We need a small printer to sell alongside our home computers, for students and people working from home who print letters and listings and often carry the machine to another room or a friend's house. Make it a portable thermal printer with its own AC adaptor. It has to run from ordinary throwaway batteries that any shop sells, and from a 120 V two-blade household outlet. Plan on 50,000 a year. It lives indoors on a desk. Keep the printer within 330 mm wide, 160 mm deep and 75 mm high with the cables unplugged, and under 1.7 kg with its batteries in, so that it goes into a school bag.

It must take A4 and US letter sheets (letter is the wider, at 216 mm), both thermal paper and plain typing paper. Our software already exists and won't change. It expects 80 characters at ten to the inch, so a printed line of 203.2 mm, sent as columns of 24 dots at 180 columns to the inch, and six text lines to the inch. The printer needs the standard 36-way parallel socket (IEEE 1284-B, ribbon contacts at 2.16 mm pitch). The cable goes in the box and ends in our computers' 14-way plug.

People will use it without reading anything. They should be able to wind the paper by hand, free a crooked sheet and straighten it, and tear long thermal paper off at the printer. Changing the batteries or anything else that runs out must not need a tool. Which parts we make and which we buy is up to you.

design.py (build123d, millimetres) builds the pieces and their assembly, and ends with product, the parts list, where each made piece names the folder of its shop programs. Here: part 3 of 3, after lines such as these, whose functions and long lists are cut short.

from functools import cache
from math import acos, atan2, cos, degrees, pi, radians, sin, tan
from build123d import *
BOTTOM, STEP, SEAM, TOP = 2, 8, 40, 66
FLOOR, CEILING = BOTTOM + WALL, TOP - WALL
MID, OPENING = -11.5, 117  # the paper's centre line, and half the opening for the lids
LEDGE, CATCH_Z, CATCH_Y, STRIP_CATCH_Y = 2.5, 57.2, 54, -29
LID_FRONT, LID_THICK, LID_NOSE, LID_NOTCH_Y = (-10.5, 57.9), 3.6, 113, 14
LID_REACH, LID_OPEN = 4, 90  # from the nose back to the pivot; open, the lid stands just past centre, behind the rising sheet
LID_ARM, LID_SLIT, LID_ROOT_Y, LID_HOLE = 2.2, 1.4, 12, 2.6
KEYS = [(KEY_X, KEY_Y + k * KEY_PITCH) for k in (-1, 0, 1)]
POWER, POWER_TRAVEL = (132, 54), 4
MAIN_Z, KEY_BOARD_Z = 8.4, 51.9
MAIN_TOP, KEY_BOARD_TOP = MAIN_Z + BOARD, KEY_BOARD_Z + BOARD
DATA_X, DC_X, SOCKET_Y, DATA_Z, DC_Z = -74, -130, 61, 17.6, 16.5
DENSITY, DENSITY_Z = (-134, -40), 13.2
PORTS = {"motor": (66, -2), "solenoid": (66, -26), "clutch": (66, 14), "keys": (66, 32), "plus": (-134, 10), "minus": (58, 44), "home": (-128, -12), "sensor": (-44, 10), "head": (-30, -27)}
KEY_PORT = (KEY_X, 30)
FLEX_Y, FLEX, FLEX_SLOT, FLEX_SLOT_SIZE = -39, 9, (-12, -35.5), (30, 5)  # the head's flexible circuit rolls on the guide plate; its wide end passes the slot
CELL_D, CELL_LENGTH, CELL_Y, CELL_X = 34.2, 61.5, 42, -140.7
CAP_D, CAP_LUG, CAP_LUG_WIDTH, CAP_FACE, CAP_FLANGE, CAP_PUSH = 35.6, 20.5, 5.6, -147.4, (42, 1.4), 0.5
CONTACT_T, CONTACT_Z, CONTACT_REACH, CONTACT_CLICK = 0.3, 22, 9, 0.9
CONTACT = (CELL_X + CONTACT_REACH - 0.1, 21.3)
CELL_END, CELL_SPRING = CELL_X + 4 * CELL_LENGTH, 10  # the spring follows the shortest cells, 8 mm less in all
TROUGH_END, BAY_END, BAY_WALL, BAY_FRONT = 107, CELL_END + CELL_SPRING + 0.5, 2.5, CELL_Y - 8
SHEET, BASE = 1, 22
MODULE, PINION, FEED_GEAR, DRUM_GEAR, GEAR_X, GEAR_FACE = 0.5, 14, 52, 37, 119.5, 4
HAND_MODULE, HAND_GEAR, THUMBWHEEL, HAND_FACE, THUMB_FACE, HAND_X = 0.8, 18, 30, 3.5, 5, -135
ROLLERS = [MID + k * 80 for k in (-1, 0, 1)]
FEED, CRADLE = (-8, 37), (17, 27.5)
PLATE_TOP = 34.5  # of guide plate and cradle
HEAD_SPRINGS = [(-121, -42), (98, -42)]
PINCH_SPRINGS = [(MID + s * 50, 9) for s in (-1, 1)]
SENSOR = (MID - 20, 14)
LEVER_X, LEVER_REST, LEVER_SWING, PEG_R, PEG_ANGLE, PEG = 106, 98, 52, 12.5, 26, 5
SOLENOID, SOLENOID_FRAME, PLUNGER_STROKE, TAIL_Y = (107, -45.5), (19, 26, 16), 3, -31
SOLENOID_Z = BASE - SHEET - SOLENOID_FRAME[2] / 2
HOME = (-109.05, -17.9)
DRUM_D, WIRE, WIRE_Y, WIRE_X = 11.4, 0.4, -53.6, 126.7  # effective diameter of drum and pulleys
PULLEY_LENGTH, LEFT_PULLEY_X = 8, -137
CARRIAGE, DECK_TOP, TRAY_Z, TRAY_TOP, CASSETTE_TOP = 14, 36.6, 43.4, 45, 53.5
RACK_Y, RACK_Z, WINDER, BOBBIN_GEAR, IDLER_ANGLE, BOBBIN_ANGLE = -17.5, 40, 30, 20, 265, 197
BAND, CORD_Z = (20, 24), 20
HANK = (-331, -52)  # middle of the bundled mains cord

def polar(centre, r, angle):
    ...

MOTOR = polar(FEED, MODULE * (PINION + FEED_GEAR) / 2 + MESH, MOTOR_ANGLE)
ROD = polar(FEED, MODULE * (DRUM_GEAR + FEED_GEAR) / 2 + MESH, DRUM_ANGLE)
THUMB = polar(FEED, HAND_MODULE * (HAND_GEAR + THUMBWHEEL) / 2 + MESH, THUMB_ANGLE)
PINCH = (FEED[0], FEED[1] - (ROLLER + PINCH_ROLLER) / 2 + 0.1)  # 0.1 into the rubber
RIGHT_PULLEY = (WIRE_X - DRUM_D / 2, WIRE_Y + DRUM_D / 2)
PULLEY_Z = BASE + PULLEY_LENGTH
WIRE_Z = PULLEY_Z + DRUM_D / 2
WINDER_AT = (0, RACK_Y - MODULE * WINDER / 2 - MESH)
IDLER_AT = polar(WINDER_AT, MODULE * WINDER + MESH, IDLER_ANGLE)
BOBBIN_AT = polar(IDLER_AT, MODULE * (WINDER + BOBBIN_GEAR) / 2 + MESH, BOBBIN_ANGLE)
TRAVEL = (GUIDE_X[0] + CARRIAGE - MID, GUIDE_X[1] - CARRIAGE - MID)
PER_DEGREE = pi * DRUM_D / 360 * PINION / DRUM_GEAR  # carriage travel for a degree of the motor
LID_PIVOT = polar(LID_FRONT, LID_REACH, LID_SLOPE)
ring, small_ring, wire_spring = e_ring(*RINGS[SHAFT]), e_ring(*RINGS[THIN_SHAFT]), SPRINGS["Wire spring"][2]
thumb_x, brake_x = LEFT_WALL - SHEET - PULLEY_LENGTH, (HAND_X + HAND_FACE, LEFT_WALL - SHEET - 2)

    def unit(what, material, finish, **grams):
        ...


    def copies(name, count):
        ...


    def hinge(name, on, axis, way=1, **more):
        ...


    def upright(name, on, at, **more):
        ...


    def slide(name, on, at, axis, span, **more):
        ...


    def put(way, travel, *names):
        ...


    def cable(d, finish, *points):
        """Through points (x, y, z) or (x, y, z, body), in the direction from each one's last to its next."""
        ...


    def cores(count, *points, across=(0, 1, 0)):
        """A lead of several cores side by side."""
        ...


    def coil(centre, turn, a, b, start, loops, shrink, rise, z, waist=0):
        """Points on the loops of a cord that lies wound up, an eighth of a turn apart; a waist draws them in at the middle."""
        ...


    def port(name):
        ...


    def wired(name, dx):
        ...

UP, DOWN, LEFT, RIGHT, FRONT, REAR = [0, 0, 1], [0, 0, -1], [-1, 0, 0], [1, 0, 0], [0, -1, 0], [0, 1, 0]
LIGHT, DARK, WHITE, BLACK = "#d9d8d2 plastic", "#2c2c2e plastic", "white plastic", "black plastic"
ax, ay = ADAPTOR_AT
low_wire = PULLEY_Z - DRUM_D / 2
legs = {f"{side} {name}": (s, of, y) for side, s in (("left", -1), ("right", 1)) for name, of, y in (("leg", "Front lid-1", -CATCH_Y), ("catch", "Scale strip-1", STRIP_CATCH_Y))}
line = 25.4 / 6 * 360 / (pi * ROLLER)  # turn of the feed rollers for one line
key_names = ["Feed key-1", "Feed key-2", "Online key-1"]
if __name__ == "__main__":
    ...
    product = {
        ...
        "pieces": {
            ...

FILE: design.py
            **unit("36-way ribbon plug of a parallel printer cable", "PVC", LIGHT, Printer_plug=25),
            **unit("14-way ribbon plug of a parallel printer cable", "PVC", LIGHT, Computer_plug=16),
        },

        "bodies": {
            "case": ["Lower case-1"],
            "lid": ["Middle lid-1"],
            "front lid": ["Front lid-1", "Scale strip-1"],
            **{f"key {k + 1}": [name, f"Tact button-{k + 1}"] for k, name in enumerate(key_names)},
            "cap": ["Battery cap-1", "Cap contact-1"],
            "power": ["Power slide-1", "Switch lever-1"],
            "density": ["Density wheel-1", "Pot shaft-1", "Wheel screw-1"],
            "motor": ["Motor shaft-1", "Pinion-1"],
            "feed gear": ["Feed gear-1", "Clutch armature-1"],
            "drum": ["Drum-1"],
            "feed": ["Feed shaft-1", *copies("Feed roller", 3), *copies("Feed ring", 3), "Hand gear-1", "Brake spring-1", "Brake washer-1", "Clutch rotor-1"],
            "thumbwheel": ["Thumbwheel-1"],
            "lever": ["Release lever-1"],
            "cradle": ["Cradle-1", "Pinch shaft-1", "Pinch ring-1"],
            **{f"pinch {k}": [f"Pinch roller-{k}"] for k in (1, 2, 3)},
            **{f"pulley {k}": [f"Pulley-{k}"] for k in (1, 2, 3)},
            "lift": ["Guide plate-1"],
            "plunger": ["Plunger-1"],
            "home": ["Home button-1"],
            "carriage": ["Carriage-1", "Tray-1", "Print head-1", "Thermistor-1", "Head screw-1", "Tray screw-1", "Ribbon cassette-1", "Wire spring-1", *copies("Wire ferrule", 2)],  # the ferrules are crimped on the wire, which draws them onto their seats
            "winder": ["Winder-1"],
            "idler": ["Winder-2"],
            "bobbin": ["Bobbin-1", "Felt-1", "Bobbin gear-1", "Bobbin spring-1", "Bobbin cap-1", "Cassette hub-1"],  # the gear slips on the felt as the spool fills
        },
        "joins": [  # the pivots also take locking compound
            *[[foot, "Lower case-1", "glue"] for foot in copies("Foot", 4)],
            ["Upper case-1", "Frame-1", "snap"], ["Rear lid-1", "Upper case-1", "snap"],
            ["Scale strip-1", "Front lid-1", "glue"], ["Key surround-1", "Upper case-1", "weld"],
            *[[name, f"Tact button-{k + 1}", "press"] for k, name in enumerate(key_names)], ["Power slide-1", "Switch lever-1", "press"],  # light fits against rattle; their flanges keep them in
            *[[part, "Key board-1", "solder"] for part in (*copies("Tact switch", 3), *copies("Lamp", 2), "Power switch-1")],
            *[[part, "Main board-1", "solder"] for part in ("DC socket-1", "Data socket-1", "Density pot-1")],
            ["DC plug-1", "DC socket-1", "press"], ["Printer plug-1", "Data socket-1", "press"],  # held by spring contacts and pulled out by hand
            *[[bail, "Data socket-1", "linked"] for bail in copies("Socket bail", 2)],
            ["Battery cap-1", "Cap contact-1", "stake"], ["Battery spring-1", "Spring plate-1", "solder"], ["Platen strip-1", "Platen-1", "glue"], ["Edge strip-1", "Frame-1", "snap"],
            *[[roller, "Feed shaft-1", "press"] for roller in copies("Feed roller", 3)],
            ["Pinion-1", "Motor shaft-1", "press"], ["Bobbin-1", "Bobbin cap-1", "stake"], ["Ribbon cassette-1", "Tray-1", "snap"],
            ["Nameplate-1", "Adaptor cover-1", "glue"], ["Transformer pad-1", "Transformer-1", "glue"],
        ],
        "joints": [
            hinge("lid", "case", LID_PIVOT, range=[0, LID_OPEN], holds_by="hand"),
            slide("front lid", "case", [MID, -CATCH_Y, TOP], UP, [0, 60], comes_out=True, holds_by="hand", after=dict.fromkeys(legs, 5)),  # a pull bends the legs by their ramps
            hinge("cap", "case", (CELL_Y, SEAM), range=[0, 90], holds_by=["Cap contact-1", "Battery contact-1"]),  # the cells' spring presses its lugs on the wall; at 90 they pass the slots, and cap and cells come out
            *[slide(f"key {k + 1}", "case", [*p, CEILING], DOWN, [0, 0.25]) for k, p in enumerate(KEYS)],
            slide("power", "case", [*POWER, CEILING], RIGHT, [0, POWER_TRAVEL]),
            upright("density", "case", [*DENSITY, DENSITY_Z], range=[-135, 135]),
            hinge("motor", "case", MOTOR, -1, range=[end / PER_DEGREE for end in TRAVEL]),
            hinge("feed gear", "case", FEED), hinge("drum", "case", ROD, -1),
            hinge("feed", "case", FEED, -1, holds_by=["Brake washer-1", "Left bearing-1"]),  # the feed gear drives it one to one while the clutch has current
            hinge("thumbwheel", "case", THUMB),
            hinge("lever", "case", FEED, -1, range=[0, LEVER_SWING], holds_by=["Release lever-1", "Pinch shaft-1"]),
            hinge("cradle", "case", CRADLE, range=[0, 5.5]),
            *[hinge(f"pinch {k + 1}", "cradle", PINCH, at=[x, *PINCH]) for k, x in enumerate(ROLLERS)],
            *[upright(f"pulley {k + 1}", "case", [*RIGHT_PULLEY, z]) for k, z in enumerate((low_wire, WIRE_Z))],  # idlers, which the wire turns with the drum
            upright("pulley 3", "case", [LEFT_PULLEY_X, WIRE_Y, PULLEY_Z], axis=REAR),
            hinge("lift", "case", ROD, range=[0, 10]),
            slide("plunger", "case", [*SOLENOID, SOLENOID_Z], REAR, [0, PLUNGER_STROKE]),
            slide("home", "case", [HOME[0] + 5.9, HOME[1] - 1.5, BASE + 2.9], LEFT, [0, 0.9]),
            slide("carriage", "lift", [MID, *ROD], RIGHT, list(TRAVEL)),
            upright("winder", "carriage", [MID, WINDER_AT[1], RACK_Z]),
            upright("idler", "carriage", [MID + IDLER_AT[0], IDLER_AT[1], RACK_Z]),
            upright("bobbin", "carriage", [MID + BOBBIN_AT[0], BOBBIN_AT[1], RACK_Z]),
        ],
        "limbs": [
            *[{"name": name, "of": of, "box": [[x - 2, y - 3, CATCH_Z - 3], [x + 2, y + 3, CEILING - 0.1]], "at": [x, y, CEILING], "axis": [0, s, 0], "range": [0, 5]}
              for name, (s, of, y) in legs.items() for x in [MID + s * (OPENING - LEDGE - 0.8)]],
            *[{"name": name, "of": "Middle lid-1", "box": [[x - 2.2, LID_FRONT[0], 55], [x + 2.2, LID_ROOT_Y - 0.1, TOP]], "at": [x - s, LID_ROOT_Y, 62], "axis": [0, 0, -s], "range": [0, 3.3]}
              for name, s in (("left arm", -1), ("right arm", 1)) for x in [MID + s * (LID_NOSE - 0.4)]],
        ],
        "stops": [
            {"joint": "lid", "at": 0, "between": ["Middle lid-1", "Frame-1"]}, {"joint": "lid", "at": LID_OPEN, "between": ["Middle lid-1", "Platen-1"]},
            *[{"joint": "carriage", "at": end, "between": ["Carriage-1", "Guide plate-1"]} for end in TRAVEL],
            *[{"joint": "lever", "at": end, "between": ["Release lever-1", "Frame-1"]} for end in (0, LEVER_SWING)],
        ],
        "couples": [
            {"follows": "feed gear", "drive": "motor", "ratio": PINION / FEED_GEAR, "between": ["Feed gear-1", "Pinion-1"]},
            {"follows": "drum", "drive": "feed gear", "ratio": FEED_GEAR / DRUM_GEAR, "between": ["Drum-1", "Feed gear-1"]},
            {"follows": "carriage", "drive": "drum", "ratio": pi * DRUM_D / 360, "cable": True},
            {"follows": "thumbwheel", "drive": "feed", "ratio": HAND_GEAR / THUMBWHEEL, "between": ["Thumbwheel-1", "Hand gear-1"]},
            *[{"follows": f"pinch {k}", "drive": "feed", "between": [f"Pinch roller-{k}", f"Feed roller-{k}"], "friction": True} for k in (1, 2, 3)],
            {"follows": "winder", "drive": "carriage", "ratio": 360 / (pi * MODULE * WINDER), "between": ["Winder-1", "Paper guide-1"]},  # only with the head down: lifted, it leaves the rack
            {"follows": "idler", "drive": "winder", "ratio": -1, "between": ["Winder-2", "Winder-1"]},
            {"follows": "bobbin", "drive": "idler", "ratio": -WINDER / BOBBIN_GEAR, "between": ["Bobbin gear-1", "Winder-2"]},
        ],
        "followers": [
            {"joint": "cradle", "between": ["Pinch shaft-1", "Release lever-1"], "toward": -1},
            {"joint": "lift", "between": ["Guide plate-1", "Release lever-1", "Plunger-1"], "toward": -1},
            {"joint": "home", "between": ["Home button-1", "Carriage-1"], "toward": -1},
        ],
        "springs": [{"copy": f"{name}-{k + 1}", "from": ["case", [*p, BASE]], "to": [body, [*p, PLATE_TOP - SHEET]]}
                    for name, body, places in (("Pinch spring", "cradle", PINCH_SPRINGS), ("Head spring", "lift", HEAD_SPRINGS)) for k, p in enumerate(places)]
                   + [{"copy": f"{name} spring-1", "from": [body, [x[0], *axis]], "to": [body, [x[1], *axis]]} for name, body, x, axis in (
                       ("Wire", "carriage", (MID + 9, MID + 9 - wire_spring), (WIRE_Y, WIRE_Z)),  # its far end floats on the ferrule that the wire pulls
                       ("Brake", "feed", brake_x, FEED), ("Battery", "case", (CELL_END + CELL_SPRING, CELL_END), (CELL_Y, SEAM)))],
        "bends": [["Battery contact-1", "Cap contact-1"]],
        "cables": [
            cable(WIRE, "steel", (MID + 7 - wire_spring, WIRE_Y, WIRE_Z, "carriage"), (MID + 11, WIRE_Y, WIRE_Z, "carriage"), (RIGHT_PULLEY[0] - 4, WIRE_Y, WIRE_Z),
                  *[(*polar(RIGHT_PULLEY, DRUM_D / 2, a), WIRE_Z) for a in (-90, -45, 0)], (WIRE_X, RIGHT_PULLEY[1] + 4, WIRE_Z), (WIRE_X, ROD[0], WIRE_Z, "drum")),
            cable(WIRE, "steel", (MID - 7, WIRE_Y, WIRE_Z, "carriage"), (LEFT_PULLEY_X + 4, WIRE_Y, WIRE_Z),
                  *[(x, WIRE_Y, z) for x, z in (polar((LEFT_PULLEY_X, PULLEY_Z), DRUM_D / 2, a) for a in range(90, 271, 45))], (LEFT_PULLEY_X + 4, WIRE_Y, low_wire), (RIGHT_PULLEY[0] - 4, WIRE_Y, low_wire),
                  *[(*polar(RIGHT_PULLEY, DRUM_D / 2, a), low_wire) for a in (-90, -45, 0)], (WIRE_X, RIGHT_PULLEY[1] + 4, low_wire), (WIRE_X, ROD[0], low_wire, "drum")),
            *[cable(0.4, "amber", *[(MID + x, y + w, z, "carriage") for x, y, z in ((5, -24.5, TRAY_TOP + 1.2), (9.5, -24.5, TRAY_TOP), (10, -24.5, TRAY_Z - 0.6), (10.5, FLEX_Y, TRAY_Z - 0.6), (CARRIAGE + 2, FLEX_Y, TRAY_Z - 0.6))],
                    *[(x, FLEX_Y + w, z) for x, z in (polar((56.5, PLATE_TOP + 4.3), 4, a) for a in (90, 0, -90))], *[(FLEX_SLOT[0] + x, FLEX_Y + w, PLATE_TOP + 0.25) for x in (64, 56, 24, 14, 6)],
                    *[(FLEX_SLOT[0] + w, FLEX_SLOT[1], z) for z in (PLATE_TOP, PLATE_TOP - 3, 19)], *[(x, PORTS["head"][1] + w, z) for x, z in ((0, 17), (33, 17), (36, 14.5), (33, 12), (PORTS["head"][0], MAIN_TOP + 1))])
              for w in (0.5 - FLEX / 2, 0, FLEX / 2 - 0.5)],
            *cores(6, (134, MOTOR[0], MOTOR[1] - 17.5), (126, 0, 10), (100, -14, 8), (80, -2, 16), (68, -2, 18), port("motor")),
            *cores(2, (113, FEED[0] + 8.5, FEED[1]), (110, 14, 36), (109.5, 25, 26), (106, 24, 17), (68, 14, 18), port("clutch")),
            *cores(3, (SOLENOID[0] - SOLENOID_FRAME[0] / 2, SOLENOID[1], SOLENOID_Z), (91, -44, 12), (92, -20, 14), (80, -18, 15), (76, -28, 17), (68, -26, 18), port("solenoid")),
            *cores(8, (*KEY_PORT, KEY_BOARD_Z), (133, 32, 45), (135, 38, 30), (132, 34, 12), (120, 31, 6.5), (84, 31, 6.5), (80, 31, 9), (84, 31, 11.5), (112, 31, 11.5), (116, 31, 14), (112, 31, 16.5), (68, 32, 18), port("keys")),  # its loop lets the upper case be lifted off and unplugged
            cable(1.4, "red", (CONTACT[0] + 2.5, CONTACT[1] - 2.5, CONTACT_Z + 0.3), (-131, 15, 21), port("plus")),
            cable(1.4, "black", (BAY_END - 0.6, CELL_Y, SEAM + 5.8), (BAY_END, 44, 48.5), (121, 48, 46), (123, 48, 22), (114, 50, 13), (78, 50, 14), (62, 44, 15), port("minus")),
            *[cable(0.9, "white", (HOME[0] - 5, HOME[1] + 5.08 * s, BASE + 2.9), (-121, -19 + s, 25), (-128 - s, -18.5, 23), (-127 - s, -18.5, 18), (-100, -18 + s, 17), (-96, -12, 17 + s), (-100, -6 - s, 17), (-126 - s, -10, 18), (PORTS["home"][0] - s, PORTS["home"][1], MAIN_TOP + 1)) for s in (-1, 1)],
            *cores(3, (*SENSOR, 40), (-33, 19, 38), (-36, 23, 35), (-39, 23.8, 28), (-40, 23.6, 20), (-60, 18, 17), (-76, 10, 17), (-60, 2, 17), (-45, 8, 18), port("sensor"), across=RIGHT),
            *[cable(1.8, "black", (ax + dx, ay - 47, CORD_Z), (ax + 3 * dx, ay - 41, CORD_Z + 1), (ax + 6 * dx, ay - 35, CORD_Z + 2)) for dx in (-1, 1)],
            *[cable(1.6, "yellow", (ax - 10 + dx, ay + 7, CORD_Z), (ax - 12 + dx, ay + 12, 17), wired("in", dx)) for dx in (-2, 2)],
            *[cable(1.4, colour, wired("out", dx), (ax + 2 + dx / 2, ay + 44, 17), (ax + dx / 3, ay + 47, CORD_Z)) for colour, dx in (("black", -2), ("red", 2))],
            cable(3.4, "black rubber", (ax, ay - 70, CORD_Z), (ax - 2, ay - 80, 17), *coil(HANK, -8, 72, 34, 0, 5.5, 2, 2.8, 2, 0.8), (-392, -36, 10), (-387.7, -26.3, 7)),
            cable(3, "black rubber", (ax, ay + 64, CORD_Z), (ax + 2, ay + 86, 30), (-243, 144, 44), (-220, 131, 44), (-205, 110, 36), (-175, 104, 24), (-140, 110, 18), (DC_X, SOCKET_Y + 30, DC_Z)),
            cable(6.5, "#c9c8c2 plastic", (DATA_X, SOCKET_Y + 40, DATA_Z), (-80, 138, 8), *coil((-54, 221), 24, 62, 62, 205, 3.4, 6.5, 3, 3.3), (-2, 224, 12), (9.5, 210.4, 7.5)),
        ],
        "order": [
            {"put": ["Lower case-1"]},
            put(DOWN, 10, copies("Foot", 4)),
            {"group": "main", "steps": [{"put": ["Main board-1"]}, put(UP, 20, "DC socket-1", "Data socket-1"), put(UP, 20, "Density pot-1", "Pot shaft-1")]},
            put(UP, 50, "@main"), put(UP, 50, copies("Main board screw", 5), copies("Socket screw", 2)),
            {"put": ["Density wheel-1"], "path": [[0, 0, 2.5], [5, 0, 0], [0, 0, 40]]}, put(UP, 40, "Wheel screw-1"),
            {"group": "bay", "steps": [{"put": ["Battery case-1"]}, put(UP, 45, "Battery contact-1"), put(UP, 45, "Contact screw-1"),
                                       {"group": "minus", "steps": [{"put": ["Spring plate-1"]}, put(LEFT, 15, "Battery spring-1")]}, put(UP, 25, "@minus"), put(LEFT, 25, "Plate screw-1")]},
            put(UP, 50, "@bay"), put(DOWN, 20, copies("Bay screw", 2)),
            {"group": "mechanism", "steps": [
                {"put": ["Frame-1"]}, put(UP, 45, "Edge strip-1"),
                put(DOWN, 20, "Solenoid-1", "Plunger-1"), put(UP, 45, copies("Solenoid screw", 2)),
                put(UP, 45, copies("Pinch spring", 2)),
                {"group": "pinch", "steps": [{"put": ["Cradle-1"]}, put(UP, 15, copies("Pinch roller", 3)), put(RIGHT, 240, "Pinch shaft-1"), put(UP, 15, "Pinch ring-1")]},
                {"put": ["@pinch"], "path": [[0, 0, 1.2], [0, -11, 0], [0, 0, 11], [0, -8, 0], [0, 0, 30]]}, put(LEFT, 250, "Cradle rod-1"), put(REAR, 15, copies("Cradle ring", 2)),
                put(UP, 45, "Home switch-1", "Home button-1"), put(UP, 45, copies("Home screw", 2), copies("Head spring", 2)),
                {"group": "guide", "steps": [{"put": ["Paper guide-1"]}, put(DOWN, 25, "Paper sensor-1"), put(DOWN, 25, "Sensor screw-1")]},
                put(UP, 45, "@guide"), put(UP, 45, copies("Guide screw", 2)),
                {"group": "platen", "steps": [{"put": ["Platen-1"]}, put(FRONT, 10, "Platen strip-1")]},
                put(UP, 25, "@platen"), put(LEFT, 25, "Platen screw-1", "Platen screw-3"), put(RIGHT, 45, "Platen screw-2", "Platen screw-4"),
                {"put": ["Right bearing-1"], "path": [[4, 0, 0], [0, 0, 40]]}, {"put": ["Release lever-1"], "path": [[2, 0, 0], [0, 0, 45]]},
                {"group": "clutch", "steps": [{"put": ["Clutch coil-1", "Clutch rotor-1", "Clutch armature-1"]}, put(RIGHT, 10, "Feed gear-1")]},
                {"put": ["@clutch"], "path": [[0, 0, 4], [0, -16, 0], [0, 0, 45]]},
                {"group": "shaft", "steps": [{"put": ["Feed shaft-1"]}, put(LEFT, 230, copies("Feed roller", 3)), put(DOWN, 8, "Feed ring-2")]},
                put(LEFT, 280, "@shaft"), *[put(LEFT, 20, f"{name}-1") for name in ("Left bearing", "Brake washer", "Brake spring", "Hand gear")], put(DOWN, 8, "Feed ring-1"), put(FRONT, 30, "Feed ring-3"),
                put(LEFT, 25, "Thumbwheel-1"), put(LEFT, 25, "Short pivot-1"),
                {"group": "motor", "steps": [{"put": ["Motor-1", "Motor shaft-1"]}, put(LEFT, 10, "Pinion-1")]},
                put(RIGHT, 20, "@motor"), put(RIGHT, 20, copies("Motor screw", 2)),
                put(UP, 30, "Pulley-1", "Pulley-3"), put(UP, 30, "Pulley-2"), put(UP, 30, "Long pivot-1"), {"put": ["Short pivot-2"], "path": [[0, 12.5, 0], [0, 0, 30]]},
                put(UP, 60, "Guide plate-1"),
                {"group": "bobbin", "steps": [{"put": ["Bobbin-1"]}, *[put(UP, 20, f"{name}-1") for name in ("Felt", "Bobbin gear", "Bobbin spring", "Bobbin cap")]]},
                {"group": "carriage", "steps": [{"put": ["Carriage-1"]}, put(UP, 25, "@bobbin"), *[put(UP, 25, name) for name in ("Wire spring-1", "Winder-1", "Winder-2")], put(UP, 25, copies("Wire ferrule", 2)), put(UP, 25, "Tray-1"), put(UP, 25, "Print head-1", "Thermistor-1"), put(UP, 25, "Head screw-1", "Tray screw-1")]},
                {"put": ["@carriage"], "path": [[0, -1.7, 0], [0, 0, 45]]},
                put(LEFT, 280, "Guide rod-1"), put(RIGHT, 30, "Drum-1"), put(UP, 30, copies("Rod ring", 2)),
            ]},
            put(UP, 70, "@mechanism"), put(DOWN, 30, copies("Frame screw", 5)),
            {"group": "keys", "steps": [{"put": ["Key board-1"]}, *[put(UP, 15, f"Tact switch-{k}", f"Tact button-{k}") for k in (1, 2, 3)], put(UP, 15, "Power switch-1", "Switch lever-1"), put(UP, 15, copies("Lamp", 2), key_names, "Power slide-1")]},
            {"group": "top", "steps": [{"put": ["Upper case-1"]}, put(DOWN, 45, "Key surround-1"), put(DOWN, 45, "@keys"), put(DOWN, 35, copies("Key board screw", 3))]},
            put(UP, 50, "@top"), put(UP, 20, copies("Case screw", 2)), put(UP, 20, "Rear lid-1"), put(UP, 25, "Middle lid-1"),
            put(UP, 25, "Ribbon cassette-1", "Cassette hub-1"),
            {"group": "front", "steps": [{"put": ["Front lid-1"]}, put(UP, 10, "Scale strip-1")]}, put(UP, 20, "@front"),
            *[put(LEFT, 270, f"Cell-{k}") for k in (4, 3, 2, 1)],
            {"group": "cap", "steps": [{"put": ["Battery cap-1"]}, put(RIGHT, 10, "Cap contact-1")]},
            {**put(LEFT, 15, "@cap"), "turn": {"at": [CAP_FACE, CELL_Y, SEAM], "axis": RIGHT, "angle": 90}},
            {"group": "adaptor", "steps": [
                {"put": ["Adaptor base-1"]}, put(UP, 55, "Transformer-1", "Rectifier board-1", "Mains relief-1", "DC relief-1"), put(UP, 50, copies("Rectifier screw", 2)),
                put(UP, 10, "Transformer pad-1"), put(UP, 45, "Adaptor cover-1"), put(DOWN, 60, copies("Adaptor screw", 4)), put(UP, 5, "Nameplate-1")]},
            put(UP, 80, "@adaptor"), put(REAR, 20, "DC plug-1", "Printer plug-1"), put(UP, 30, "Mains plug-1", "Plug blades-1"), put(UP, 30, "Computer plug-1"),
            {"put": copies("Socket bail", 2), "in_place": "opened"}, {"put": ["Cord tie-1"], "in_place": "tied"},
        ],
        "beside": ["Adaptor base-1"],
        "spec": {"volts": 6, "watts": 7.2, "work": [{"drive": "motor", "by": "motor", "out": "carriage", "travel": 203.2, "newtons": 2.3, "rated": 15}]},  # the printer's supply; its adaptor takes 120 V
        "show": [
            {"move": {"power": POWER_TRAVEL}, "seconds": 0.3}, {"light": True, "seconds": 0.1},
            {"move": {"lid": LID_OPEN, "lever": LEVER_SWING}, "seconds": 0.7}, {"move": {"lid": 0, "lever": 0}, "seconds": 0.6},
            {"move": dict.fromkeys(legs, 5), "seconds": 0.1}, {"move": {"front lid": 60}, "seconds": 0.5},
            {"move": {"plunger": PLUNGER_STROKE}, "seconds": 0.1}, {"move": {"motor": -100 / PER_DEGREE + line * FEED_GEAR / PINION}, "seconds": 0.7},
            {"move": {"motor": -100 / PER_DEGREE, "feed": line}, "seconds": 0.3}, {"move": {"plunger": 0}, "seconds": 0.1},
            {"move": {"motor": 100 / PER_DEGREE}, "seconds": 2, "steady": True}, {"move": {"front lid": 0}, "seconds": 0.5}, {"move": dict.fromkeys(legs, 0), "seconds": 0.1},
        ],
    }
